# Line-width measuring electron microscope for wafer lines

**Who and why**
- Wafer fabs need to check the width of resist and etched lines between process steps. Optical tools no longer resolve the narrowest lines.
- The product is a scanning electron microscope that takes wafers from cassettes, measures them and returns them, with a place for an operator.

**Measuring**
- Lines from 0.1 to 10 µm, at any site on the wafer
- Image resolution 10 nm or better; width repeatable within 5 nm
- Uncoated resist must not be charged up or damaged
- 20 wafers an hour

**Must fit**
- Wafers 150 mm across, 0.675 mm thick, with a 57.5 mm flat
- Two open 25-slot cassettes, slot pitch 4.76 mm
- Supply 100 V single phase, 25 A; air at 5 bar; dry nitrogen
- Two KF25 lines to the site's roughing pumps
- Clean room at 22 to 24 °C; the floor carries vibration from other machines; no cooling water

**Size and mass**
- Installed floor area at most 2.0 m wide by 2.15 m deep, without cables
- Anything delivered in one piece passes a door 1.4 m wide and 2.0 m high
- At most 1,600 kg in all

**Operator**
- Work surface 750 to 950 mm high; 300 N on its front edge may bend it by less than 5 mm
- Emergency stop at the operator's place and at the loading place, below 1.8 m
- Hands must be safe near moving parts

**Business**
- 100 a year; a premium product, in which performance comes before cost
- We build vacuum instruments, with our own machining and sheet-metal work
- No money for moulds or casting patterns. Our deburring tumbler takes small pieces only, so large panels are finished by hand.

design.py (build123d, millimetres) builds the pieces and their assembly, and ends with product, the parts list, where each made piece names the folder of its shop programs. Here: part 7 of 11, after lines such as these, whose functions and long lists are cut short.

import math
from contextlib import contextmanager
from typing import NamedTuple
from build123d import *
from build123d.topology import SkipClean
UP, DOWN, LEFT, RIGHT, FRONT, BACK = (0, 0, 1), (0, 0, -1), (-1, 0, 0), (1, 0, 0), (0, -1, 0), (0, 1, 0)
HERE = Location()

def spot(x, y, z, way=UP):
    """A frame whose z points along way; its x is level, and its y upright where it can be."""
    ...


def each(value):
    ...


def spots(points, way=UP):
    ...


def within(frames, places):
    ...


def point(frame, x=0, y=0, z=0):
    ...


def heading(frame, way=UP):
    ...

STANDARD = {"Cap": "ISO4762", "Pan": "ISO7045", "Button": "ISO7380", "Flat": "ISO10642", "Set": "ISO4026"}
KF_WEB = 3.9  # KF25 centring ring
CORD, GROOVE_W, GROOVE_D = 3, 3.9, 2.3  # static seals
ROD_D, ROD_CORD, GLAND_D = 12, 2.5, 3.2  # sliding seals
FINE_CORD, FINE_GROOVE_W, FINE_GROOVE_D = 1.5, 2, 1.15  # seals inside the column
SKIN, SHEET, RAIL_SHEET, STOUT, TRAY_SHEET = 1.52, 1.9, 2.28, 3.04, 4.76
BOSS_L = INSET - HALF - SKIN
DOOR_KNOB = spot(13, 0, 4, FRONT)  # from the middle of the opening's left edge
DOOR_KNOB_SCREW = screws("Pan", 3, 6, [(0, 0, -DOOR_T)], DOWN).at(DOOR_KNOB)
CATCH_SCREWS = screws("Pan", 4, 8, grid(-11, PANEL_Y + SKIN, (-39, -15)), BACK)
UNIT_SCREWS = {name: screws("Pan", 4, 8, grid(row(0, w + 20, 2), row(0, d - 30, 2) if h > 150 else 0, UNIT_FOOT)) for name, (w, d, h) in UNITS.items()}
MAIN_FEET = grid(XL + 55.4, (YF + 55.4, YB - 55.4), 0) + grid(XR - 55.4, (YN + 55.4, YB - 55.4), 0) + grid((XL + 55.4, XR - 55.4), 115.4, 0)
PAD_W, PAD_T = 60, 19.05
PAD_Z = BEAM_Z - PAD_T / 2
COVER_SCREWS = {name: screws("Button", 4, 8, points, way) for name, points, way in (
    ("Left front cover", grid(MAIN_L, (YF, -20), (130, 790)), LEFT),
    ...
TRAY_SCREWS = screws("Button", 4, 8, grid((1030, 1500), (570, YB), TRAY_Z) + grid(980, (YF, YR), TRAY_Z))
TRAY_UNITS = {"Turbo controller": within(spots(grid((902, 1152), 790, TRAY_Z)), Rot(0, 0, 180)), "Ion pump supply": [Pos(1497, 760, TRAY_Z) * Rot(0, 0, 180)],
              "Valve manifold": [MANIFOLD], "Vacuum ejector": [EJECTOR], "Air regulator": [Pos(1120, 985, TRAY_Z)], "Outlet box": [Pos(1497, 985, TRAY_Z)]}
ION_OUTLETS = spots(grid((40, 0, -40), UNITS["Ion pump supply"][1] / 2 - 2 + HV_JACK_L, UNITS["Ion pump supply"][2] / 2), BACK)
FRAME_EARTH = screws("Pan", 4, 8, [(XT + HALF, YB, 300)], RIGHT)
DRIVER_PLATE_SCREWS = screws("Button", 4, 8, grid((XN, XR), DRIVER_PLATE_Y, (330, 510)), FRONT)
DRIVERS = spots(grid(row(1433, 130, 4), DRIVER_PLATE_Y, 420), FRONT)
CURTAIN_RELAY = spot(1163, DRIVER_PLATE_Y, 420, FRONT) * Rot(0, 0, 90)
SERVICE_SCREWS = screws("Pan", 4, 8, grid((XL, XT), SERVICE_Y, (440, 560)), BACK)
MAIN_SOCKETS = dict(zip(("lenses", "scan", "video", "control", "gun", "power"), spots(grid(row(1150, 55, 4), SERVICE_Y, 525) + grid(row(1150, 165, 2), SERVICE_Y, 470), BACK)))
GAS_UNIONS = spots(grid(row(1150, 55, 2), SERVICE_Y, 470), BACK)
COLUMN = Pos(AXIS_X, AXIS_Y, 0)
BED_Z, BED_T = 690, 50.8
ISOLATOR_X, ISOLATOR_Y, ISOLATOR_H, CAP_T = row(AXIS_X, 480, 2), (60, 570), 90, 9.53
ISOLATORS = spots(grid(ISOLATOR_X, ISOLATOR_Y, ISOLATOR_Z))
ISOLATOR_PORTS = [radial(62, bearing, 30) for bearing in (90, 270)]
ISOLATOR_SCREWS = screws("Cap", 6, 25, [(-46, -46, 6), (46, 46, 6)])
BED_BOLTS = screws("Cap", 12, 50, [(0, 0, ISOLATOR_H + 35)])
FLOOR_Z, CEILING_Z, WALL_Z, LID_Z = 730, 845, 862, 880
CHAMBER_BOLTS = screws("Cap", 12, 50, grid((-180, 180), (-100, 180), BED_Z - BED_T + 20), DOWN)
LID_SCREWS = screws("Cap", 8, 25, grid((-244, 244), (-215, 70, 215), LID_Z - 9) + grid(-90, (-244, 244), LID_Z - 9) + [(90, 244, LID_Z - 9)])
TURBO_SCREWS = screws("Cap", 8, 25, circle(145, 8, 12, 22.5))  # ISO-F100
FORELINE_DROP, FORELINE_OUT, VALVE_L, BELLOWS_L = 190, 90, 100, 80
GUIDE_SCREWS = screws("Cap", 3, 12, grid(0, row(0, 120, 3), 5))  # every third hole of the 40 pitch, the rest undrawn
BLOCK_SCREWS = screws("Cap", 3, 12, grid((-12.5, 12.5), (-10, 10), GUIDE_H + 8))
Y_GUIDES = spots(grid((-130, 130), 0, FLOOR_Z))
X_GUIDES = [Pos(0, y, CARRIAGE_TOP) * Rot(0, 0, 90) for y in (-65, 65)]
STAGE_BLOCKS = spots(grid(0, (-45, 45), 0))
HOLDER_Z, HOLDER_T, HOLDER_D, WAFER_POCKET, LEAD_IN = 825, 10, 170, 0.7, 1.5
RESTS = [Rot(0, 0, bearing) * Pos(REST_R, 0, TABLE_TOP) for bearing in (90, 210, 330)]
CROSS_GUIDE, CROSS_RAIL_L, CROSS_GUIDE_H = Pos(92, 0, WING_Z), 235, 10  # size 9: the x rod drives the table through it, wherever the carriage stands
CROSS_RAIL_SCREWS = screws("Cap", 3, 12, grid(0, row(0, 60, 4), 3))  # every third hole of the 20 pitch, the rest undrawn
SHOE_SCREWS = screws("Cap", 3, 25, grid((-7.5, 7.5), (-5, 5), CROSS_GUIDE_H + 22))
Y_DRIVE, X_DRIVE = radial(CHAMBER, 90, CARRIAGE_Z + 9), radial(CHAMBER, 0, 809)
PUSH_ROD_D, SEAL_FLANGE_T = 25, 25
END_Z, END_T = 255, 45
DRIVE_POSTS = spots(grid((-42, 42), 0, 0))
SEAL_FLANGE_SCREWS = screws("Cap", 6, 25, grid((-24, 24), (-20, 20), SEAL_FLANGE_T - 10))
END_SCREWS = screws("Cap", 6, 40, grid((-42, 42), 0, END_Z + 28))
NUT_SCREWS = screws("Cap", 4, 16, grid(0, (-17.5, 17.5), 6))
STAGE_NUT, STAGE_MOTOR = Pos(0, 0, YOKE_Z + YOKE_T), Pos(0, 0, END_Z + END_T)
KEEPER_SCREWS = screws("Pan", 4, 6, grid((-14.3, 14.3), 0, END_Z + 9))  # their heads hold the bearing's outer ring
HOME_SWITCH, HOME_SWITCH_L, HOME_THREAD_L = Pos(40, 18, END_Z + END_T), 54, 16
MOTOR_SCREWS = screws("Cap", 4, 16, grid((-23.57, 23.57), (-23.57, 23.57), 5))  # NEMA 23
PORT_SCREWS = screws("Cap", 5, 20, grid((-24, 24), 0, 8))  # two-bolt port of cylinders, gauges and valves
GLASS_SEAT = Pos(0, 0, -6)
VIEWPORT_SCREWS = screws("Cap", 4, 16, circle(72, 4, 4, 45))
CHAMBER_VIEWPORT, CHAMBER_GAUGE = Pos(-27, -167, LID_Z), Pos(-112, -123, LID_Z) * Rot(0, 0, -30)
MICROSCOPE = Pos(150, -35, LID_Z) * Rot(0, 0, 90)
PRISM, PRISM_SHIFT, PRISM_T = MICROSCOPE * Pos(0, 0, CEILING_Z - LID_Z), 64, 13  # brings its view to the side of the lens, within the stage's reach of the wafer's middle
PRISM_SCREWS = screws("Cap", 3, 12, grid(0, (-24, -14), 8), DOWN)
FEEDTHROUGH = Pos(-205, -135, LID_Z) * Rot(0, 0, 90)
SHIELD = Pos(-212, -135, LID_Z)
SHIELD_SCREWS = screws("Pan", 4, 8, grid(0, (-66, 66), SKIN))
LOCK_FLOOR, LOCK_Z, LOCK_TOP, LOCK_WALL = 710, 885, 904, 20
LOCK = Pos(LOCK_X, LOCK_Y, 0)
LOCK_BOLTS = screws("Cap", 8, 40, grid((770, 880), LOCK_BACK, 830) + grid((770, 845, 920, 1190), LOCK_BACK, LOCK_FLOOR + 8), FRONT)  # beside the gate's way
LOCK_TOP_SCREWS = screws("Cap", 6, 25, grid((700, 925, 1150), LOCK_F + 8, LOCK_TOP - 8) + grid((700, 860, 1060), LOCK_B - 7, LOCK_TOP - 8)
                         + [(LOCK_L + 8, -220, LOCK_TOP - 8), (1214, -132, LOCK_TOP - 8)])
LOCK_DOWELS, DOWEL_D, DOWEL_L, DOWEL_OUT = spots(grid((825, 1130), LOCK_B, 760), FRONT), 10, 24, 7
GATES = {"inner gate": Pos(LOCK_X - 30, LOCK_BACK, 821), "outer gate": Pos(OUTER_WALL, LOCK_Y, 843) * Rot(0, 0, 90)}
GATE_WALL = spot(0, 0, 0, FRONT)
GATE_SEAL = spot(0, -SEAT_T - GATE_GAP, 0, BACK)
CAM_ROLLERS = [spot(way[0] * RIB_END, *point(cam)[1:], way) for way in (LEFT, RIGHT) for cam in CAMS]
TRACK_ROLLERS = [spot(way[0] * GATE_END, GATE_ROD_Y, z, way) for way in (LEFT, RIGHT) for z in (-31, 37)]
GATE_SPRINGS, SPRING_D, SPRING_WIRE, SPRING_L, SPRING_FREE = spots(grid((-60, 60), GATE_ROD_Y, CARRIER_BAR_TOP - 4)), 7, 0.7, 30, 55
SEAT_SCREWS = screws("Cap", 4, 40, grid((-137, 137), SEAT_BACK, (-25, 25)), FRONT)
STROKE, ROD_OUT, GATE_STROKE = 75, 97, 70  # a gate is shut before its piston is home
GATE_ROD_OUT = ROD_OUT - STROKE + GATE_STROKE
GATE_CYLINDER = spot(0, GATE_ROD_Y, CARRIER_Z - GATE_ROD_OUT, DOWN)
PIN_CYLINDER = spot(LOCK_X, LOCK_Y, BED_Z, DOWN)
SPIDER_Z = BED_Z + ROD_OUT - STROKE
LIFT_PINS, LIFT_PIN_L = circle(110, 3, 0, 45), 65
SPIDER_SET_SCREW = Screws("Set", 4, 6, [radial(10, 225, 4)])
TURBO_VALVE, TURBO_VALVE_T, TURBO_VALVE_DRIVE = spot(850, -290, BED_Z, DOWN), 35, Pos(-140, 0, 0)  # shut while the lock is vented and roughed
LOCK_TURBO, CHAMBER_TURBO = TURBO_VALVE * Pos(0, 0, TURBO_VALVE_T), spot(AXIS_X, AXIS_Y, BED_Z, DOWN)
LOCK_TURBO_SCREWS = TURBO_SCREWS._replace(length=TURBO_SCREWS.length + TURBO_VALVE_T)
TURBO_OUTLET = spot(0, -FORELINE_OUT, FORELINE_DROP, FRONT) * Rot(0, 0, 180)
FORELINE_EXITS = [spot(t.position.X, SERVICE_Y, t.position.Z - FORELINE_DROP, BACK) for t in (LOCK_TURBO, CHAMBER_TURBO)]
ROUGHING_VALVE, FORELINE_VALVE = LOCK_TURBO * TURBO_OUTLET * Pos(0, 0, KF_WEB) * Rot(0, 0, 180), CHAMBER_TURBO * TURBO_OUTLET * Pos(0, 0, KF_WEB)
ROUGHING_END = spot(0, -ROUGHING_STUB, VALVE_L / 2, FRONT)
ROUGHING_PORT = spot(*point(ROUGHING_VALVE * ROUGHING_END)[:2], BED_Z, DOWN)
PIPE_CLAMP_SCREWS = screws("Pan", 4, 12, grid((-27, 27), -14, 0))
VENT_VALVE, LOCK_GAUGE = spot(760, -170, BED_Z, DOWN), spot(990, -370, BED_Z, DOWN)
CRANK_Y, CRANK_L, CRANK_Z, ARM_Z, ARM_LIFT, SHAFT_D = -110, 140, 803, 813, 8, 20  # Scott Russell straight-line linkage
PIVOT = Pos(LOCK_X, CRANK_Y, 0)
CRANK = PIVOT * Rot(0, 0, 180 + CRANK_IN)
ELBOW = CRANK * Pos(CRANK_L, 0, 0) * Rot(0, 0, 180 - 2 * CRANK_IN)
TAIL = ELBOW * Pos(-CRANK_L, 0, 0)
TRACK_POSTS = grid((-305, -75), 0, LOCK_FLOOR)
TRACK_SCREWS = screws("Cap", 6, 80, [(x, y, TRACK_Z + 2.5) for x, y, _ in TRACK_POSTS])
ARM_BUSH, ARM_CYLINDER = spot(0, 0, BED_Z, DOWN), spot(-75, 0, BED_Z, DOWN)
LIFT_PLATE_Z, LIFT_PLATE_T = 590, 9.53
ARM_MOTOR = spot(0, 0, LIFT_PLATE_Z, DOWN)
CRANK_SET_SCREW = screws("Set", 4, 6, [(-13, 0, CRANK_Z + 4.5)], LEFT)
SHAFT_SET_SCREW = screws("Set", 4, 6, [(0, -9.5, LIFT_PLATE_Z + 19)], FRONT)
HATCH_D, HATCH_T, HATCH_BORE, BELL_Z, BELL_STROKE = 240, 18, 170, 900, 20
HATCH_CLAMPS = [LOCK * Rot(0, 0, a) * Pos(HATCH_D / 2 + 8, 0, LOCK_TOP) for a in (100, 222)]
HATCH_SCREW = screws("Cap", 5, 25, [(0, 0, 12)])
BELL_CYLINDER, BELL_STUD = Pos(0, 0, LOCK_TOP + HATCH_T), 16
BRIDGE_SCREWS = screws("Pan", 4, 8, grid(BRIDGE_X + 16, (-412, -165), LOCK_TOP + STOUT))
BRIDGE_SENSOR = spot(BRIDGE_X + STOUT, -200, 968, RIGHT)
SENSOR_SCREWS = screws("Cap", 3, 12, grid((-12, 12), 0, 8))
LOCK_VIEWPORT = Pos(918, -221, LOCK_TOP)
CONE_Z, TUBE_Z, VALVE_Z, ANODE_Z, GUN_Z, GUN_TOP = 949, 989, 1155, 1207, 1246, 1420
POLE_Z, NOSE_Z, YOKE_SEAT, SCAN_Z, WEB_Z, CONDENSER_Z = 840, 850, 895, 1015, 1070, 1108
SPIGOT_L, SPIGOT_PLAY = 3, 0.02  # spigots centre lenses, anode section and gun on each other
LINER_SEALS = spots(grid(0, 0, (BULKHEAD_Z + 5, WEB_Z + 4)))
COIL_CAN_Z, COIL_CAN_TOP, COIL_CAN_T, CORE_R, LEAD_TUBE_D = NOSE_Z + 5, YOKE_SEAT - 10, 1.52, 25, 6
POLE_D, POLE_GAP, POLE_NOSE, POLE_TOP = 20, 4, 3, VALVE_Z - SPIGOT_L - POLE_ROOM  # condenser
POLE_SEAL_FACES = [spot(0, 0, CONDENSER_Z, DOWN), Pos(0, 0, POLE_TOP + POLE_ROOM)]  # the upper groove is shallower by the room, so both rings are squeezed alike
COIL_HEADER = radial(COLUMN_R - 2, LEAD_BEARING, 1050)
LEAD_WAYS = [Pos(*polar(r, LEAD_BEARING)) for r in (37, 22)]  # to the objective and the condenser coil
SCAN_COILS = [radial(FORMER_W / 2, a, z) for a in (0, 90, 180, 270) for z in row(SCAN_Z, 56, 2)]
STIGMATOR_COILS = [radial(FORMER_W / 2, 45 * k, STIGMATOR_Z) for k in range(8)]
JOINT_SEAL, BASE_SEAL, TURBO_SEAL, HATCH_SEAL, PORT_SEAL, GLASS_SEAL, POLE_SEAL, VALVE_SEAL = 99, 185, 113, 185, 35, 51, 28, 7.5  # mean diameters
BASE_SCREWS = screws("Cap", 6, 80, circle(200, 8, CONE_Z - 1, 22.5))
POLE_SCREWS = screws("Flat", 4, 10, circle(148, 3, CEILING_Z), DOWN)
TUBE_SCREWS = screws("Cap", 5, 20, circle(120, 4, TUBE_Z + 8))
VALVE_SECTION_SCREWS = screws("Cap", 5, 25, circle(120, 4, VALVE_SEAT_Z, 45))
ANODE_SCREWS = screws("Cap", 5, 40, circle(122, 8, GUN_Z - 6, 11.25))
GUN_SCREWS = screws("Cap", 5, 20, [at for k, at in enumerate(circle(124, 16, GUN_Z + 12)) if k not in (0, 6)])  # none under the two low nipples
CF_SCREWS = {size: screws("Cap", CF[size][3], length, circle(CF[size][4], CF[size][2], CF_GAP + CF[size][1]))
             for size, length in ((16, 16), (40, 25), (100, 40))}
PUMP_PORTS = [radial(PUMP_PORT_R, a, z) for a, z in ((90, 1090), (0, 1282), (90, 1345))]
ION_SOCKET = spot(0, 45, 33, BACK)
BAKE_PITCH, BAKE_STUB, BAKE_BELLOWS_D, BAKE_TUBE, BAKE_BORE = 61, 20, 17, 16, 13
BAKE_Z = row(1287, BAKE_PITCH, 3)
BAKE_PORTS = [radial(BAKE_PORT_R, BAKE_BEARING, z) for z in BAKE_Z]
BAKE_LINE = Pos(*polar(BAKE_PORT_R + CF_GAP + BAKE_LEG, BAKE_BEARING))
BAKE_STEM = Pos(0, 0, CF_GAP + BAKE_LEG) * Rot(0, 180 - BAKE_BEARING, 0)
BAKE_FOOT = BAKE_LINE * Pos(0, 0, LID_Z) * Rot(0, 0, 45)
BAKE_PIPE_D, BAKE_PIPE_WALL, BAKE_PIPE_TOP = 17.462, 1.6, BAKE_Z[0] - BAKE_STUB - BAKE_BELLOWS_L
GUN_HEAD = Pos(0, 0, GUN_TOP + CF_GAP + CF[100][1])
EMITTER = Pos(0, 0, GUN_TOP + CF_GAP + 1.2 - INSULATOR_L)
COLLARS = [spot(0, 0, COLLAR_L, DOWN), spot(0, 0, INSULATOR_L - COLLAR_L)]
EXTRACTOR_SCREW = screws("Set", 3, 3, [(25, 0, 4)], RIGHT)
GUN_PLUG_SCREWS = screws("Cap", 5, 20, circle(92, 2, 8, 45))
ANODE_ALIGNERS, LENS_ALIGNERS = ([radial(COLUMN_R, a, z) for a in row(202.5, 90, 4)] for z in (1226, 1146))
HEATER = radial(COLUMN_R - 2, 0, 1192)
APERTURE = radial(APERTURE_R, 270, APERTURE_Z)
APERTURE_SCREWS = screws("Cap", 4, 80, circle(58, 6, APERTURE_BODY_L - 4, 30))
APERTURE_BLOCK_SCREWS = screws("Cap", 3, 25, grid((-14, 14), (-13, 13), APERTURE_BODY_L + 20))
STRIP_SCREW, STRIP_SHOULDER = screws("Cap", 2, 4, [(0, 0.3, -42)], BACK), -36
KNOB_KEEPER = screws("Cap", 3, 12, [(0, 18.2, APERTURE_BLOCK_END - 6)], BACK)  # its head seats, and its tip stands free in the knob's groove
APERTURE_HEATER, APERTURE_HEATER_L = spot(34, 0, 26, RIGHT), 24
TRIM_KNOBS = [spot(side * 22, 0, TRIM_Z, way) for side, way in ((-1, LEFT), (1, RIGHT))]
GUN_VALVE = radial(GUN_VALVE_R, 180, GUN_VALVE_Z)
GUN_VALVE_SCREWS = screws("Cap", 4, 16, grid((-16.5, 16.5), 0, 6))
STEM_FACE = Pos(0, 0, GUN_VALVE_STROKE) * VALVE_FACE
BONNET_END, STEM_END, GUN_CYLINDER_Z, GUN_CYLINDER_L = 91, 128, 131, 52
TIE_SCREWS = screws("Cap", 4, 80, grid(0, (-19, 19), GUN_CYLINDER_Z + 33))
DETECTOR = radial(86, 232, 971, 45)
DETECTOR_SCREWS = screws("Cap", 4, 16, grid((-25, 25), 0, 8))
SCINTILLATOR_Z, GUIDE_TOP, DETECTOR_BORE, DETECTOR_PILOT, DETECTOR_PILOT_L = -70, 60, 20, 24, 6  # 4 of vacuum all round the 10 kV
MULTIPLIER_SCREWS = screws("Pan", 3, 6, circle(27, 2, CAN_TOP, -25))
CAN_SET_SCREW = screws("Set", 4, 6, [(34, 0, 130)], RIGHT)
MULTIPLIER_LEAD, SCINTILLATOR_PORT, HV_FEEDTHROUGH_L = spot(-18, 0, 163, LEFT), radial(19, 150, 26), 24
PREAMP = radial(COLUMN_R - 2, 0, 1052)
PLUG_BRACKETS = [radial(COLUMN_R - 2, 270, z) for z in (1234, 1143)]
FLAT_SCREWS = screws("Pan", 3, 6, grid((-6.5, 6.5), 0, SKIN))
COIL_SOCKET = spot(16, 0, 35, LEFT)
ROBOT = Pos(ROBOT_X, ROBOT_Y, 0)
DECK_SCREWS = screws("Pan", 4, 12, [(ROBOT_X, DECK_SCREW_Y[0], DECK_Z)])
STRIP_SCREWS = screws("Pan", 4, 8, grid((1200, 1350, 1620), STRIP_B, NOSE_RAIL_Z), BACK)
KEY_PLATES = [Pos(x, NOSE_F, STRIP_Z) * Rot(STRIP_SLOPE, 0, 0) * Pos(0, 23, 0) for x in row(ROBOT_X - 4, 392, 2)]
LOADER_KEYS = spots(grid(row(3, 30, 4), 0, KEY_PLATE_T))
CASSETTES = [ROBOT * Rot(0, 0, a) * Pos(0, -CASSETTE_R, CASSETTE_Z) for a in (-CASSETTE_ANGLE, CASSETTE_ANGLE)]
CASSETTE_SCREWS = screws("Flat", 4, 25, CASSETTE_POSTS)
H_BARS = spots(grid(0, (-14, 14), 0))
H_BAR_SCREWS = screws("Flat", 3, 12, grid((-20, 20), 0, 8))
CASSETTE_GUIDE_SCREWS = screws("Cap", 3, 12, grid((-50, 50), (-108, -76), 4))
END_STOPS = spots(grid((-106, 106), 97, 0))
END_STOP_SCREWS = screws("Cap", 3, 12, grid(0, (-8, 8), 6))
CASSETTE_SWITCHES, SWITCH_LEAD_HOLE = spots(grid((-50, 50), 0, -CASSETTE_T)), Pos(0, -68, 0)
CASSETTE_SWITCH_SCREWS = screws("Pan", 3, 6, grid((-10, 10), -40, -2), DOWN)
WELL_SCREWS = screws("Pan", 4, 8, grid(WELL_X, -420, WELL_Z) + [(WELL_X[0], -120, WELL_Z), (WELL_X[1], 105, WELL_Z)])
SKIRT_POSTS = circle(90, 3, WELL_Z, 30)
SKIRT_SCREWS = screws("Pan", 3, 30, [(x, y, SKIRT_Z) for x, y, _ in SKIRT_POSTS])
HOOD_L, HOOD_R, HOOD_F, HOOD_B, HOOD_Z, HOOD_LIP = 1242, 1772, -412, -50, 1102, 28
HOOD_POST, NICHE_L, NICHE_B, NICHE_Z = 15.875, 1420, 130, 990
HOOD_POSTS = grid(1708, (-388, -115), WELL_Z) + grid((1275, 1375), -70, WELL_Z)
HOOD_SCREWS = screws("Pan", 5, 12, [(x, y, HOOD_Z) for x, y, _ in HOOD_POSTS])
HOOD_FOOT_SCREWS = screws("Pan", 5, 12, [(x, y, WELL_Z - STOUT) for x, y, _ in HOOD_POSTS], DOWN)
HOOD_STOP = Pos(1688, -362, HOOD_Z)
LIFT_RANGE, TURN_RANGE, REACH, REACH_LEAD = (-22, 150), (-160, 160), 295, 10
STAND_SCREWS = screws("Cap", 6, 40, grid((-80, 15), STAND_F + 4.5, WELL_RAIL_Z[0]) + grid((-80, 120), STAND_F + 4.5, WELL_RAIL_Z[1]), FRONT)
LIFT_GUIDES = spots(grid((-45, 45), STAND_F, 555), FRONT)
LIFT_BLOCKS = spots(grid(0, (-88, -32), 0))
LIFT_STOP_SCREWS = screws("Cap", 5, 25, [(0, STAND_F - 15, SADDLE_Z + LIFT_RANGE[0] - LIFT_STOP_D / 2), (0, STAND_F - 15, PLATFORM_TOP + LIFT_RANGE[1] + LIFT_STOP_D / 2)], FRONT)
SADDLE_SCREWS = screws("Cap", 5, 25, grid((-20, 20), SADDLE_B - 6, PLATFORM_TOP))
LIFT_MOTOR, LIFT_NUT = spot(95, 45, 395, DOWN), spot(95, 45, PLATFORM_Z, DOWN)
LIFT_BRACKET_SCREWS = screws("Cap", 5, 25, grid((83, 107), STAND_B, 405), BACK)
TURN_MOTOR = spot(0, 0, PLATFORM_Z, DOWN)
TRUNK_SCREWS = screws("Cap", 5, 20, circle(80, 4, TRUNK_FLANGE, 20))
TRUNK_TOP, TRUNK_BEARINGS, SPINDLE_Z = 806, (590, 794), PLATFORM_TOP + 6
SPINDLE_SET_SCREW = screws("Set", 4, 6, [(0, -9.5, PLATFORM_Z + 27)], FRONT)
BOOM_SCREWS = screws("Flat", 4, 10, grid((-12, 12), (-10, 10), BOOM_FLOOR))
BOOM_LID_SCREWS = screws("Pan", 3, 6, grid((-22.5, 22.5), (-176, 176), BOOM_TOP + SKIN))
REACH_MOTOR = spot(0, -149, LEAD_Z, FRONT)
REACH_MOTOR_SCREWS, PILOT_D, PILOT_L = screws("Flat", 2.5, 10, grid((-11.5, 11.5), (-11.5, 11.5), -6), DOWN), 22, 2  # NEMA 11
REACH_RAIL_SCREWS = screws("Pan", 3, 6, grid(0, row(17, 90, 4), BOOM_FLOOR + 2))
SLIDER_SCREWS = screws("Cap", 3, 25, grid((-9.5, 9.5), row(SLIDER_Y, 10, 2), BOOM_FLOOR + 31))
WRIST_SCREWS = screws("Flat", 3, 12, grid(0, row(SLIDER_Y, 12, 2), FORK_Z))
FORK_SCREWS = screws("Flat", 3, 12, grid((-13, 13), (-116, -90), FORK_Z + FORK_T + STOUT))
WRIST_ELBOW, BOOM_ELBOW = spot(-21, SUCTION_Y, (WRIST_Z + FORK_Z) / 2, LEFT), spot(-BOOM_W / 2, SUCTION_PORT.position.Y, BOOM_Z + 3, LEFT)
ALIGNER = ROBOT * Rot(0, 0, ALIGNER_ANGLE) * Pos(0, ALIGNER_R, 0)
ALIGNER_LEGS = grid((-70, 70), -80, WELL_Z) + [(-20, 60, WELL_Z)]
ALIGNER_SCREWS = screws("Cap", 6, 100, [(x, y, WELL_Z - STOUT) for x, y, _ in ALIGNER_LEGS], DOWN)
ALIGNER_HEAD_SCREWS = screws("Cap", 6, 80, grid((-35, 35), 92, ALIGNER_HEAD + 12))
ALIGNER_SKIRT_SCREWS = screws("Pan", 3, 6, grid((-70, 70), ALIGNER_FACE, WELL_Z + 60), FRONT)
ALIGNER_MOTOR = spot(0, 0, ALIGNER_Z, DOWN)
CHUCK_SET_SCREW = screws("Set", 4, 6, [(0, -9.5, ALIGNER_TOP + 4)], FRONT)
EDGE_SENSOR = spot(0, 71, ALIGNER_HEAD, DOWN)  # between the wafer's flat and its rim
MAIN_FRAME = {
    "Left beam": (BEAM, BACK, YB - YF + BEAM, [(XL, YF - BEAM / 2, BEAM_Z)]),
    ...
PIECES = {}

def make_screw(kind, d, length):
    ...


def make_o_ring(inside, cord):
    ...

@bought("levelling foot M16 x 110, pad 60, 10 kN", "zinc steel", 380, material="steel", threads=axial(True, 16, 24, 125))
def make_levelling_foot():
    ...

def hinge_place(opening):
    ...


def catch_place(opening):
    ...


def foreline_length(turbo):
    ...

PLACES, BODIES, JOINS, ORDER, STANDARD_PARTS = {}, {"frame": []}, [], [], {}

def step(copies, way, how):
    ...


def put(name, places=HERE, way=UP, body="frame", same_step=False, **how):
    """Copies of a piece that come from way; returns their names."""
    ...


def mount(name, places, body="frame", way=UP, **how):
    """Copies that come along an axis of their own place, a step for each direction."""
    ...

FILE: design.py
def fix(pattern, frames=HERE, body="frame", sideways=None, beyond=(), singly=False, **how):
    """The screws of a pattern; with sideways, each comes in from beside it, by those multiples of its own x and y."""
    size = f"M{pattern.d}x{pattern.length}"
    name = f"{pattern.kind} screw {size}"
    PIECES[name] = {"bought": f"{STANDARD[pattern.kind]} {size}", "finish": "stainless steel"}
    STANDARD_PARTS[name] = (make_screw, *pattern[:3])
    if not sideways:
        places = pattern.at(frames).places
        return [mount(name, some, body, **{"travel": pattern.length + 1} | how) for some in (places if singly else [places])]
    for frame in each(frames):
        for place in pattern.places:
            lift = Vector(*heading(frame * place)) * (pattern.length + 0.5)
            out = heading(frame, (place.position.X * sideways[0], place.position.Y * sideways[1], 0))
            put(name, frame * place, body=body, path=[list(lift), list(out), *beyond])


def o_ring(inside, cord, places, **how):
    name = f"Seal {inside:g}x{cord:g}"
    PIECES[name] = {"bought": f"ORING {inside:g}x{cord:g}", "material": "rubber FKM"}
    STANDARD_PARTS[name] = (make_o_ring, inside, cord)
    return mount(name, places, **{"travel": 8} | how)


def face_seal(d, places):
    return o_ring(d - CORD, CORD, within(places, Pos(0, 0, -GROOVE_D / 2)))


def rod_seal(places, d=ROD_D):
    return o_ring(d - 0.5, ROD_CORD, within(places, Pos(0, 0, -GLAND_D / 2)))


def join(copies, others, how):
    """Each copy to the other of its rank; a shorter list of others is shared out evenly."""
    others = each(others)
    JOINS.extend([copy, others[k * len(others) // len(copies)], how] for k, copy in enumerate(copies))
    return copies


@contextmanager
def bench(name, way=UP, **how):
    """A group that is built aside and then put in as one."""
    BENCHES.append([])
    yield
    steps = BENCHES.pop()
    BENCHES[-1].append({"group": name, "steps": steps})
    step([f"@{name}"], way, how)


def room(place, half, z0, z1):
    return [sorted(ends) for ends in zip(point(place, -half, -half, z0), point(place, half, half, z1))]


def weld_on(rooms, name, places, half, z0, z1, way=UP):
    """Puts square or round members on a frame, MIG welded to each member that they butt against."""
    for place in places:
        copy, own = put(name, place, way or heading(place))[0], room(place, half, z0, z1)
        for other, theirs in rooms.items():
            shared = sorted(min(a[1], b[1]) - max(a[0], b[0]) for a, b in zip(own, theirs))
            if shared[0] > -0.01 and shared[1] > 8:
                join([copy], other, "weld")
        rooms[copy] = own


def weld_frame(rooms, members, covers):
    for name, (size, way, length, starts) in members.items():
        weld_on(rooms, name, spots(starts, way), size / 2, 0, length, MEMBER_WAYS.get(name, UP))
    weld_on(rooms, "Cover boss", [place for pattern in covers for place in pattern.places], 6.35, -SKIN - BOSS_L, -SKIN, None)


MEMBER_WAYS = {"Console cross tube": BACK}


def panel_mount(name, places):
    mount(name, places, travel=45)
    mount("Small ring nut", within(places, spot(0, 0, -SKIN, DOWN)), travel=24)


def screw_in_sockets(sockets):
    for use, place in sockets.items():
        mount({"gun": "Hv socket", "power": "Power socket", "inlet": "Power socket"}.get(use, "Panel socket"), place, travel=25)


def stop_button(place, body):
    mount("Stop switch", place)
    put("Stop button", place, body=body, same_step=True)
    mount("Large ring nut", place * spot(0, 0, -SKIN, DOWN))


def unit(name, places, frame=HERE):
    mount(name, within(frame, places))
    fix(UNIT_SCREWS[name].at(places), frame)


def actuator(case, output, place, out, body, on="frame", **how):
    """A motor or cylinder with its shaft or rod, whose origin stands out that far before the flange."""
    mount(case, place, on, **how)
    return put(output, place * Pos(0, 0, -out), body=body, same_step=True)


def bearing(name, place, way, inner_body, outer_body):
    return put(f"{name} outer", place, way, outer_body), put(f"{name} inner", place, body=inner_body, same_step=True)


def hang_door(name, opening, front, frame, body):
    join(mount("Front boss", within(frame, [spot(p.position.X, 0, p.position.Z, FRONT) for p in CATCH_SCREWS.at(catch_place(opening)).places]), way=DOWN), front, "weld")
    with bench(body, path=[[-1.2, 0, 0], [0, 60, 0]]):
        leaf = put(name, frame, body=body)
        join(put("Hinge door leaf", frame * hinge_place(opening), RIGHT, body), leaf, "weld")
        join(put("Hinge fixed leaf", frame * hinge_place(opening), same_step=True), front, "weld")
    join(put(f"{name} pane", frame, BACK, body), leaf, "glue")
    mount("Door knob", frame * catch_place(opening) * DOOR_KNOB, body)
    fix(DOOR_KNOB_SCREW, frame * catch_place(opening), body)
    put("Magnet catch", frame * catch_place(opening), BACK)
    fix(CATCH_SCREWS, frame * catch_place(opening))


def fit_main_frame():
    rooms = {}
    weld_frame(rooms, MAIN_FRAME, COVER_SCREWS.values())
    weld_on(rooms, "Foot pad", [Pos(x, y, PAD_Z) for x, y, _ in MAIN_FEET], PAD_W / 2, 0, PAD_T, DOWN)
    weld_on(rooms, "Isolator cap", ISOLATORS, 56, -CAP_T, 0)
    put("Foot nut", [spot(x, y, PAD_Z, DOWN) for x, y, _ in MAIN_FEET], DOWN)
    put("Levelling foot", spots(MAIN_FEET), DOWN)
    put("Pump tray", way=BACK, travel=560)
    put("Supply tray", way=BACK, travel=560)
    put("Valve tray", path=[[0, 0, 30], [0, 90, 0], [-600, 0, 0]])
    fix(TRAY_SCREWS)
    for name, places in TRAY_UNITS.items():
        mount(name, places, travel=60)
        fix(UNIT_SCREWS[name].at(places), travel=200)
    mount("Hv plug", within(TRAY_UNITS["Ion pump supply"], ION_OUTLETS), travel=15)
    put("Driver plate", way=FRONT, travel=20)
    fix(DRIVER_PLATE_SCREWS)
    mount("Motor driver", DRIVERS, travel=60)
    fix(UNIT_SCREWS["Motor driver"], DRIVERS, travel=120)
    mount("Curtain relay", CURTAIN_RELAY, travel=60)
    fix(UNIT_SCREWS["Curtain relay"], CURTAIN_RELAY, travel=120)
    with bench("service panel", BACK):
        put("Service panel")
        screw_in_sockets(MAIN_SOCKETS)
        mount("Gas union", GAS_UNIONS, travel=25)
    fix(SERVICE_SCREWS)
    fix(FRAME_EARTH)
    put("Air isolator", ISOLATORS)
    fix(ISOLATOR_SCREWS, ISOLATORS)
    put("Load plate", COLUMN)
    fix(BED_BOLTS, ISOLATORS)


def ball_guides(rails, blocks, on, moves):
    for rail in rails:
        mount("Guide rail", rail, on)
        put("Guide block", within(rail, blocks), body=moves, same_step=True)
    fix(GUIDE_SCREWS, rails, on)


def fit_stage_drive(place, body, screw):
    out = heading(place)
    face_seal(PORT_SEAL, place)
    with bench(f"{screw} guide", out):
        flange = put("Seal flange", place)
        join(mount("Drive post", within(place, DRIVE_POSTS)), flange, "press")
        rod_seal(place * spot(0, 0, 0, DOWN), PUSH_ROD_D)
    fix(SEAL_FLANGE_SCREWS, place)
    rod = mount("Push rod", place, body)
    join(mount("Drive yoke", place, body), rod, "press")
    spindle = mount("Stage screw", place, screw)
    put("Stage nut", place * STAGE_NUT, body=body, same_step=True)
    fix(NUT_SCREWS, place * STAGE_NUT, body)
    end = mount("Drive end block", place)
    fix(END_SCREWS, place)
    outer, inner = bearing("Screw bearing", place * Pos(0, 0, END_Z + 2), out, screw, "frame")
    join(outer, end, "press")
    join(inner, spindle, "press")
    fix(KEEPER_SCREWS, place, travel=45)
    mount("Home switch", place * HOME_SWITCH)
    mount("Bearing shim", place * Pos(0, 0, END_Z + 9), screw)
    coupling = join(mount("Coupling", place * Pos(0, 0, END_Z + 10), screw), spindle, "clamp")
    join(coupling, actuator("Stage motor", "Stage motor shaft", place * STAGE_MOTOR, 0, screw, travel=25), "clamp")
    fix(MOTOR_SCREWS, place * STAGE_MOTOR)


def fit_chamber():
    put("Chamber", COLUMN)
    fix(CHAMBER_BOLTS, COLUMN)
    ball_guides(within(COLUMN, Y_GUIDES), STAGE_BLOCKS, "frame", "carriage")
    put("Stage carriage", COLUMN, body="carriage")
    fix(BLOCK_SCREWS.at(within(Y_GUIDES, STAGE_BLOCKS)), COLUMN, "carriage")
    ball_guides(within(COLUMN, X_GUIDES), STAGE_BLOCKS, "carriage", "table")
    with bench("stage table"):
        table = put("Stage table", COLUMN, body="table")
        rests = join(put("Holder rest", within(COLUMN, RESTS), body="table"), table, "press")
    fix(BLOCK_SCREWS.at(within(X_GUIDES, STAGE_BLOCKS)), COLUMN, "table")
    put("Cross rail", COLUMN * CROSS_GUIDE, body="table")
    put("Cross block", COLUMN * CROSS_GUIDE, body="x rod", same_step=True)
    fix(CROSS_RAIL_SCREWS, COLUMN * CROSS_GUIDE, "table")
    put("Rod shoe", COLUMN * X_DRIVE, body="x rod")
    fix(SHOE_SCREWS, COLUMN * CROSS_GUIDE, "x rod")
    fit_stage_drive(COLUMN * Y_DRIVE, "carriage", "y screw")
    fit_stage_drive(COLUMN * X_DRIVE, "x rod", "x screw")
    holder = put("Wafer holder", COLUMN * Pos(0, 0, HOLDER_Z), body="table")
    join(holder * 3, rests, "rests")
    join(put("Wafer", COLUMN * Pos(0, 0, HOLDER_Z + HOLDER_T - WAFER_POCKET), body="table"), holder, "rests")
    for seal in ("Mouth seal", "Slit seal"):
        mount(seal, GATES["inner gate"] * Pos(0, LOCK_WALL + GROOVE_D / 2, 0) * GATE_WALL)


def port_unit(name, place):
    rod_seal(place)
    mount(name, place)
    fix(PORT_SCREWS, place)


def fit_lock():
    sunk = Pos(0, 0, -GROOVE_D / 2)
    join(mount("Lock dowel", within(LOCK_DOWELS, Pos(0, 0, DOWEL_OUT - DOWEL_L))), "Chamber-1", "press")
    put("Lock body", path=[[0, -DOWEL_OUT - 0.5, 0], [0, 0, 300]])
    fix(LOCK_BOLTS, travel=50)
    for name, place in GATES.items():
        plate = f"{name} plate"
        with bench(f"{name} valve", path=[heading(place, (0, -3, 0)), [0, 0, 200]]):
            put("Gate seat", place)
            mount("Slit seal", place * spot(0, 0, 0, BACK) * sunk)
            with bench(name, DOWN, travel=120):
                put("Gate carrier", place, body=name)
                mount("Cam roller", within(place, TRACK_ROLLERS), name)
                put("Gate spring", within(place, GATE_SPRINGS), body=name)
                gate = put("Gate", place, body=plate)
                mount("Cam roller", within(place, CAM_ROLLERS), plate)
                join(mount("Slit seal", place * GATE_SEAL * sunk, plate), gate, "glue")
        fix(SEAT_SCREWS, place)
        if name == "inner gate":
            rod_seal(place * GATE_CYLINDER)
        actuator("Long cylinder", "Long cylinder rod", place * GATE_CYLINDER, GATE_ROD_OUT, name, travel=110)
        fix(PORT_SCREWS, place * GATE_CYLINDER)
    rod_seal(PIN_CYLINDER)
    actuator("Long cylinder", "Long cylinder rod", PIN_CYLINDER, ROD_OUT - STROKE, "wafer pins", travel=60)
    fix(PORT_SCREWS, PIN_CYLINDER, singly=True, travel=130)
    with bench("wafer pins"):
        spider = put("Pin spider", LOCK * Pos(0, 0, SPIDER_Z), body="wafer pins")
        join(put("Lift pin", within(LOCK * Pos(0, 0, SPIDER_Z), spots(LIFT_PINS)), body="wafer pins"), spider, "press")
    fix(SPIDER_SET_SCREW, LOCK * Pos(0, 0, SPIDER_Z), "wafer pins", sideways=(1, 1), beyond=[[0, 0, 200]])

    rod_seal(PIVOT * ARM_BUSH, SHAFT_D)
    mount("Arm bush", PIVOT * ARM_BUSH)
    fix(PORT_SCREWS, PIVOT * ARM_BUSH)
    actuator("Arm cylinder", "Arm cylinder rod", PIVOT * ARM_CYLINDER, 0, "arm lift")
    PLACES["Arm cylinder rod"][0] *= spot(0, 0, BED_Z - LIFT_PLATE_Z - LIFT_PLATE_T, DOWN)
    fix(PORT_SCREWS, PIVOT * ARM_CYLINDER)
    put("Arm lift plate", PIVOT, DOWN, "arm lift")
    actuator("Arm motor", "Arm motor shaft", PIVOT * ARM_MOTOR, 0, "crank", "arm lift")
    fix(MOTOR_SCREWS, PIVOT * ARM_MOTOR, "arm lift")
    put("Track post", within(PIVOT, spots(TRACK_POSTS)))
    put("Tail track", PIVOT)
    fix(TRACK_SCREWS, PIVOT)
    with bench("exchange linkage", travel=290):
        level = Pos(0, 0, ARM_Z)
        shaft = put("Arm shaft", PIVOT, body="crank")
        crank = join(put("Exchange crank", CRANK, body="crank"), shaft, "press")
        fix(CRANK_SET_SCREW, CRANK, "crank")
        outer, inner = bearing("Elbow bearing", ELBOW * Pos(0, 0, CRANK_Z + 2), UP, "exchange arm", "crank")
        join(outer, crank, "press")
        pin = join(put("Elbow pin", ELBOW * level, body="exchange arm"), inner, "press")
        arm = join(put("Exchange arm", ELBOW * level, body="exchange arm"), pin, "press")
        join(put("Tail pin", TAIL * level, body="exchange arm"), arm, "press")
    fix(SHAFT_SET_SCREW, PIVOT, "crank")

    put("Lock seal", Pos(0, 0, LOCK_Z) * sunk)
    put("Lock top")
    fix(LOCK_TOP_SCREWS)
    viewport(LOCK_VIEWPORT)
    face_seal(HATCH_SEAL, LOCK * Pos(0, 0, LOCK_TOP))
    with bench("lock hatch"):
        put("Lock hatch", LOCK)
        rod_seal(LOCK * BELL_CYLINDER)
        actuator("Bell cylinder", "Bell cylinder rod", LOCK * BELL_CYLINDER, LOCK_TOP + HATCH_T - BELL_Z, "centring bell")
        fix(PORT_SCREWS, LOCK * BELL_CYLINDER)
        put("Centring bell", LOCK * Pos(0, 0, BELL_Z), DOWN, "centring bell")
    put("Hatch clamp", HATCH_CLAMPS)
    fix(HATCH_SCREW, HATCH_CLAMPS)
    put("Sensor bridge")
    fix(BRIDGE_SCREWS)
    mount("Wafer sensor", BRIDGE_SENSOR)
    fix(SENSOR_SCREWS, BRIDGE_SENSOR)
    port_unit("Vent valve", VENT_VALVE)
    port_unit("Vacuum gauge", LOCK_GAUGE)


def viewport(place):
    face_seal(GLASS_SEAL, place * GLASS_SEAT)
    put("Sight glass", place)
    put("Viewport ring", place)
    fix(VIEWPORT_SCREWS, place)


def flange_clamp(place, flanges):
    halves = mount("Clamp half", [place, place * Rot(0, 0, 180)], way=RIGHT, travel=35)
    for flange in flanges:
        join(halves, flange, "clamp")


def fit_roughing_valve():
    with bench("roughing line", path=[[0, 4, 0], [0, 0, -90], [-350, 0, 0]]):
        valve = put("Roughing valve", ROUGHING_VALVE)
        bellows = join(mount("Foreline bellows", ROUGHING_VALVE * ROUGHING_END), valve, "weld")
        join(put("Roughing flange", ROUGHING_PORT), bellows, "weld")
        face_seal(PORT_SEAL, ROUGHING_PORT * spot(0, 0, 0, DOWN))
    fix(PORT_SCREWS, ROUGHING_PORT, sideways=(2, 0), beyond=[[0, 0, -110]])
    return valve


def fit_pumps():
    face_seal(TURBO_SEAL, TURBO_VALVE)
    mount("Turbo valve", TURBO_VALVE)
    for place, pipe, exit_hole in zip((LOCK_TURBO, CHAMBER_TURBO), ("Lock foreline", "Chamber foreline"), FORELINE_EXITS):
        face_seal(TURBO_SEAL, place)
        pump = mount("Turbo pump", place, travel=80)
        fix(LOCK_TURBO_SCREWS if place is LOCK_TURBO else TURBO_SCREWS, place, singly=True, travel=290)
        outlet, length = place * TURBO_OUTLET, foreline_length(place)
        second = outlet * Pos(0, 0, KF_WEB + VALVE_L)
        line = second * Pos(0, 0, KF_WEB + 20)
        mount("Centring ring", outlet, travel=10)
        valve = fit_roughing_valve() if place is LOCK_TURBO else mount("Foreline valve", FORELINE_VALVE, travel=20)
        flange_clamp(outlet, pump + valve)
        mount("Centring ring", second, travel=10)
        with bench(pipe.lower(), BACK):
            near = put("Foreline flange", second * spot(0, 0, KF_WEB, DOWN))
            bellows = join(mount("Foreline bellows", line), near, "weld")
            tube = join(mount(pipe, line * Pos(0, 0, BELLOWS_L)), bellows, "weld")
            join(mount("Foreline flange", line * Pos(0, 0, BELLOWS_L + length + 20)), tube, "weld")
        flange_clamp(second, valve + near)
        put("Pipe saddle", exit_hole, path=[[0, 0, -90], [0, 100, 0]])
        fix(PIPE_CLAMP_SCREWS, exit_hole)


def fit_column():
    put("Chamber seal", COLUMN * Pos(0, 0, WALL_Z - GROOVE_D / 2))
    with bench("chamber lid"):
        put("Chamber lid", COLUMN)
        put("Relay prism", COLUMN * PRISM, DOWN)
        fix(PRISM_SCREWS, COLUMN * PRISM)
    fix(LID_SCREWS, COLUMN)
    viewport(COLUMN * CHAMBER_VIEWPORT)
    for name, place in (("Vacuum gauge", CHAMBER_GAUGE), ("Optical microscope", MICROSCOPE), ("Feedthrough", FEEDTHROUGH)):
        port_unit(name, COLUMN * place)
    put("Feedthrough shield", COLUMN * SHIELD)
    fix(SHIELD_SCREWS, COLUMN * SHIELD)
    face_seal(BASE_SEAL, COLUMN * Pos(0, 0, LID_Z))
    with bench("objective lens"):
        body = put("Objective body", COLUMN)
        with bench("inner pole", DOWN):
            pole = join(put("Inner pole", COLUMN), body, "press")
            with bench("canned coil", DOWN):
                can = join(put("Coil can", COLUMN), pole, "press")
                join(put("Objective coil", COLUMN), can, "glue")
                lid = join(put("Coil can lid", COLUMN), can, "weld")
                join(put("Lead tube", COLUMN * LEAD_WAYS[0]), lid, "weld")
            o_ring(LEAD_TUBE_D, FINE_CORD, COLUMN * LEAD_WAYS[0] * Pos(0, 0, YOKE_SEAT + FINE_GROOVE_W / 2), travel=14)
        put("Outer pole", COLUMN, DOWN)
        fix(POLE_SCREWS, COLUMN)
    fix(BASE_SCREWS, COLUMN)
    with bench("condenser lens", travel=100):
        body = put("Condenser body", COLUMN)
        join(mount("Pump nipple", COLUMN * PUMP_PORTS[0]), body, "weld")
        with bench("liner and coils", DOWN, travel=100):
            liner = put("Liner tube", COLUMN)
            former = join(put("Scan former", COLUMN, travel=140), liner, "glue")
            join(mount("Stigmator coil", within(COLUMN, STIGMATOR_COILS)), former, "glue")
            join(mount("Scan coil", within(COLUMN, SCAN_COILS)), former, "glue")
            o_ring(9.5, FINE_CORD, COLUMN * LINER_SEALS[0], way=DOWN, travel=40)
            o_ring(9.5, FINE_CORD, COLUMN * LINER_SEALS[1])
        join(former, body, "glue")
        join(put("Condenser coil", COLUMN), body, "glue")
    fix(TUBE_SCREWS, COLUMN, sideways=(0.4, 0.4))
    join(mount("Coil header", COLUMN * COIL_HEADER, travel=14), body, "glue")
    with bench("pole holder"):
        holder = put("Pole holder", COLUMN)
        join(mount("Condenser pole", within(COLUMN, [Pos(0, 0, CONDENSER_Z), spot(0, 0, POLE_TOP, DOWN)]), way=DOWN), holder, "press")
        face_seal(POLE_SEAL, within(COLUMN, POLE_SEAL_FACES))
    with bench("valve section"):
        section = put("Valve section", COLUMN)
        join(put("Valve seat", COLUMN), section, "weld")
    fix(VALVE_SECTION_SCREWS, COLUMN)
    put("Metal seal", COLUMN * Pos(0, 0, ANODE_Z))
    with bench("anode section"):
        section = put("Anode section", COLUMN)
        join(mount("Bake nipple", COLUMN * BAKE_PORTS[0]), section, "weld")
        join(mount("Anode pusher", within(COLUMN, ANODE_ALIGNERS)), section, "weld")
    fix(ANODE_SCREWS, COLUMN)
    put("Anode", COLUMN * Pos(0, 0, ANODE_Z + SPIGOT_L))
    put("Metal seal", COLUMN * Pos(0, 0, GUN_Z))
    with bench("gun chamber"):
        chamber = put("Gun chamber", COLUMN)
        join(mount("Pump nipple", within(COLUMN, PUMP_PORTS[1:])) + mount("Bake nipple", within(COLUMN, BAKE_PORTS[1:])), chamber, "weld")
    fix(GUN_SCREWS, COLUMN, sideways=(0.4, 1))
    top = COLUMN * Pos(0, 0, GUN_TOP)
    put("Gun gasket", top)
    with bench("electron gun"):
        with bench("gun insulator"):
            insulator = put("Gun insulator", COLUMN * EMITTER)
            lower, upper = join(mount("Insulator collar", within(COLUMN * EMITTER, COLLARS)), insulator, "braze")
            pins = join(put("Emitter insulator", COLUMN * EMITTER, DOWN), lower, "braze")
        join(put("Gun flange", top), upper, "weld")
        join(put("Emitter", COLUMN * EMITTER, DOWN), pins, "crimp")
        put("Extractor", COLUMN * EMITTER, DOWN)
        fix(EXTRACTOR_SCREW, COLUMN * EMITTER)
    fix(CF_SCREWS[100], top)
    put("Gun plug", COLUMN * GUN_HEAD)
    fix(GUN_PLUG_SCREWS, COLUMN * GUN_HEAD)
    join(put("Bake band", COLUMN, in_place="wound"), chamber, "tie")

    ports, line = within(COLUMN, BAKE_PORTS), COLUMN * BAKE_LINE
    mount("Small gasket", ports)
    with bench("bake-out line", heading(ports[0])):
        last = put("Bake pipe flange", COLUMN * BAKE_FOOT)
        last = join(put("Bake pipe", line), last, "weld")
        last = join(put("Bake bellows", line * Pos(0, 0, BAKE_PIPE_TOP)), last, "weld")
        for port, z in zip(ports, BAKE_Z):
            last = join(put("Bake valve", port), last, "weld")
            put("Bake valve knob", port * BAKE_STEM, same_step=True)
            last = join(put("Bake line cap" if z == BAKE_Z[-1] else "Bake bellows", line * Pos(0, 0, z + BAKE_STUB)), last, "weld")
        face_seal(PORT_SEAL, COLUMN * BAKE_FOOT * spot(0, 0, 0, DOWN))
    fix(CF_SCREWS[16], ports, singly=True)
    fix(PORT_SCREWS, COLUMN * BAKE_FOOT)
    mount("Bake heater", COLUMN * HEATER)
    for port in within(COLUMN, PUMP_PORTS):
        mount("Pump gasket", port)
        mount("Ion pump", port)
        fix(CF_SCREWS[40], port, sideways=(1, 1))
        mount("Hv plug", port * ION_SOCKET, travel=15)

    place = COLUMN * APERTURE
    rod_seal(place)
    mount("Aperture body", place)
    fix(APERTURE_SCREWS, place)
    mount("Aperture heater", place * APERTURE_HEATER)
    with bench("aperture rod", FRONT):
        put("Aperture rod", place, body="aperture")
        put("Aperture strip", place, body="aperture")
        fix(STRIP_SCREW, place, "aperture")
    mount("Aperture block", place)
    fix(APERTURE_BLOCK_SCREWS, place)
    mount("Trim knob", within(place, TRIM_KNOBS))
    mount("Aperture knob", place, "aperture knob")
    fix(KNOB_KEEPER, place)

    place = COLUMN * GUN_VALVE
    rod_seal(place)
    mount("Gun valve bonnet", place)
    fix(GUN_VALVE_SCREWS, place, sideways=(1.5, 0))
    with bench("gun valve stem", heading(place), travel=150):
        put("Gun valve stem", place, body="gun valve")
        o_ring(VALVE_SEAL - FINE_CORD, FINE_CORD, place * STEM_FACE * Pos(0, 0, FINE_CORD / 2 - FINE_GROOVE_D), body="gun valve")
    mount("Tie spacer", [place * Pos(p.position.X, p.position.Y, 0) for p in TIE_SCREWS.places])
    actuator("Gun cylinder", "Gun cylinder rod", place * Pos(0, 0, GUN_CYLINDER_Z), GUN_CYLINDER_Z - STEM_END, "gun valve")
    fix(TIE_SCREWS, place)

    place = COLUMN * DETECTOR
    face_seal(POLE_SEAL, place)
    with bench("detector", heading(place), travel=80):
        barrel = put("Detector barrel", place)
        join(mount("Hv feedthrough", place * SCINTILLATOR_PORT), barrel, "weld")
        join(mount("Light guide", place), barrel, "glue")
        rod_seal(place * Pos(0, 0, GUIDE_TOP))
    fix(DETECTOR_SCREWS, place, singly=True, travel=45)
    mount("Hv plug", place * SCINTILLATOR_PORT * Pos(0, 0, HV_FEEDTHROUGH_L), travel=15)
    with bench("multiplier", heading(place), travel=100):
        put("Detector can", place)
        mount("Photomultiplier", place, way=DOWN, travel=80)
        fix(MULTIPLIER_SCREWS, place)
    fix(CAN_SET_SCREW, place)
    mount("Preamplifier", COLUMN * PREAMP)
    mount("Plug bracket", within(COLUMN, PLUG_BRACKETS))
    fix(FLAT_SCREWS, within(COLUMN, [PREAMP, *PLUG_BRACKETS]))
    panel_mount("Coil connector", within(within(COLUMN, PLUG_BRACKETS), COIL_SOCKET))
    mount("Alignment screw", within(COLUMN, ANODE_ALIGNERS + LENS_ALIGNERS), travel=40)

def fit_robot():
    with bench("robot lift", path=[[0, -20, 0], [0, 0, 700]]):
        put("Robot stand", ROBOT)
        ball_guides(within(ROBOT, LIFT_GUIDES), LIFT_BLOCKS, "frame", "robot lift")
        put("Robot saddle", ROBOT, FRONT, "robot lift")
        fix(BLOCK_SCREWS.at(within(LIFT_GUIDES, LIFT_BLOCKS)), ROBOT, "robot lift")
        mount("Lift stop", LIFT_STOP_SCREWS.at(ROBOT).places)
        fix(LIFT_STOP_SCREWS, ROBOT)
        put("Robot platform", ROBOT, FRONT, "robot lift")
        fix(SADDLE_SCREWS, ROBOT, "robot lift")
        put("Lift motor bracket", ROBOT, FRONT)
        fix(LIFT_BRACKET_SCREWS, ROBOT)
        actuator("Lift motor", "Lift screw", ROBOT * LIFT_MOTOR, 0, "lift screw")
        put("Lift nut", ROBOT * LIFT_NUT, body="robot lift", same_step=True)
        fix(MOTOR_SCREWS, ROBOT * LIFT_MOTOR)
        fix(NUT_SCREWS, ROBOT * LIFT_NUT, "robot lift")
        with bench("robot trunk"):
            trunk = put("Robot trunk", ROBOT, body="robot lift")
            rings = [bearing("Trunk bearing", ROBOT * Pos(0, 0, z), way, "boom", "robot lift") for z, way in zip(TRUNK_BEARINGS, (DOWN, UP))]
            spindle = put("Robot spindle", ROBOT, body="boom")
            for outer, inner in rings:
                join(outer, trunk, "press")
                join(inner, spindle, "press")
            join(put("Spindle circlip", ROBOT * Pos(0, 0, TRUNK_BEARINGS[0]), DOWN, "boom"), spindle, "snap")
        fix(TRUNK_SCREWS, ROBOT, "robot lift")
        actuator("Turn motor", "Turn motor shaft", ROBOT * TURN_MOTOR, 0, "boom", "robot lift")
        fix(MOTOR_SCREWS, ROBOT * TURN_MOTOR, "robot lift")
        fix(SPINDLE_SET_SCREW, ROBOT, "boom", travel=50)
    fix(STAND_SCREWS, ROBOT, singly=True, travel=60)
    put("Well floor", travel=200)
    fix(WELL_SCREWS)
    put("Skirt spacer", within(ROBOT, spots(SKIRT_POSTS)))
    put("Robot skirt", ROBOT)
    fix(SKIRT_SCREWS, ROBOT)
    with bench("boom and hose"):
        put("Robot boom", ROBOT, body="boom")
        mount("Hose elbow", ROBOT * BOOM_ELBOW, "boom", travel=10)
    fix(BOOM_SCREWS, ROBOT, "boom")
    put("Reach rail", ROBOT, body="boom")
    runner = put("Reach block", ROBOT, body="fork", same_step=True)
    fix(REACH_RAIL_SCREWS, ROBOT, "boom")
    place = ROBOT * REACH_MOTOR
    with bench("reach drive"):
        put("Reach motor", place, body="boom")
        put("Reach screw", place, body="reach screw", same_step=True)
        nut = put("Reach nut", place, body="fork", same_step=True)
        put("Reach motor plate", place, BACK, "boom", travel=REACH + 40)
        slider = join(put("Reach slider", ROBOT, BACK, "fork", travel=REACH + 40), nut, "glue")
    fix(REACH_MOTOR_SCREWS, place, "boom", aside={copy: [0, 100, 0] for copy in runner + nut + slider})
    fix(SLIDER_SCREWS, ROBOT, "fork")
    put("Boom lid", ROBOT, body="boom")
    fix(BOOM_LID_SCREWS, ROBOT, "boom")
    put("Robot wrist", ROBOT, body="fork")
    fix(WRIST_SCREWS, ROBOT, "fork")
    mount("Hose elbow", ROBOT * WRIST_ELBOW, "fork", travel=10)
    with bench("wafer fork"):
        fork = put("Wafer fork", ROBOT, body="fork")
        join(put("Fork foil", ROBOT, DOWN, "fork"), fork, "glue")
    put("Fork clamp", ROBOT, body="fork")
    fix(FORK_SCREWS, ROBOT, "fork")


def fit_aligner_and_hood():
    put("Aligner leg", within(ALIGNER, spots(ALIGNER_LEGS)))
    put("Aligner skirt", ALIGNER)
    fix(ALIGNER_SKIRT_SCREWS, ALIGNER)
    with bench("aligner"):
        put("Aligner table", ALIGNER)
        actuator("Aligner motor", "Aligner motor shaft", ALIGNER * ALIGNER_MOTOR, 0, "aligner chuck")
        fix(MOTOR_SCREWS, ALIGNER * ALIGNER_MOTOR)
        put("Aligner chuck", ALIGNER, body="aligner chuck")
        fix(CHUCK_SET_SCREW, ALIGNER, "aligner chuck")
    fix(ALIGNER_SCREWS, ALIGNER)
    put("Aligner riser", ALIGNER)
    with bench("aligner head"):
        put("Aligner head", ALIGNER)
        mount("Wafer sensor", ALIGNER * EDGE_SENSOR)
        fix(SENSOR_SCREWS, ALIGNER * EDGE_SENSOR)
    fix(ALIGNER_HEAD_SCREWS, ALIGNER)
    with bench("hood walls"):
        wall = put("Hood wall")
        join(put("Hood post", spots(HOOD_POSTS)) + put("Niche roof"), wall, "weld")
        join(put("Hood arm", spot(*HOOD_POSTS[2][:2], HOOD_Z - SKIN - HOOD_POST / 2, FRONT)), "Hood post-3", "weld")
    fix(HOOD_FOOT_SCREWS)
    with bench("hood top"):
        put("Hood top")
        stop_button(HOOD_STOP, "loader stop button")
    fix(HOOD_SCREWS)


def fit_deck():
    with bench("key strip"):
        strip = put("Key strip")
        join(mount("Key plate", KEY_PLATES), strip, "glue")
        join(mount("Loader key", within(KEY_PLATES, LOADER_KEYS)), strip, "snap")
    fix(STRIP_SCREWS)
    put("Loader deck")
    fix(DECK_SCREWS)
    for name, place in zip("AB", CASSETTES):
        put("Cassette spacer", place)
        with bench(f"cassette stage {name}"):
            put("Cassette plate", place)
            put("Cassette switch", within(place, CASSETTE_SWITCHES), DOWN)
            fix(CASSETTE_SWITCH_SCREWS.at(CASSETTE_SWITCHES), place)
        fix(CASSETTE_SCREWS, place)
        put("Cassette bar", within(place, H_BARS))
        fix(H_BAR_SCREWS.at(H_BARS), place)
        put("Left cassette guide", place)
        put("Right cassette guide", place)
        fix(CASSETTE_GUIDE_SCREWS, place)
        put("Cassette stop", within(place, END_STOPS))
        fix(END_STOP_SCREWS.at(END_STOPS), place)
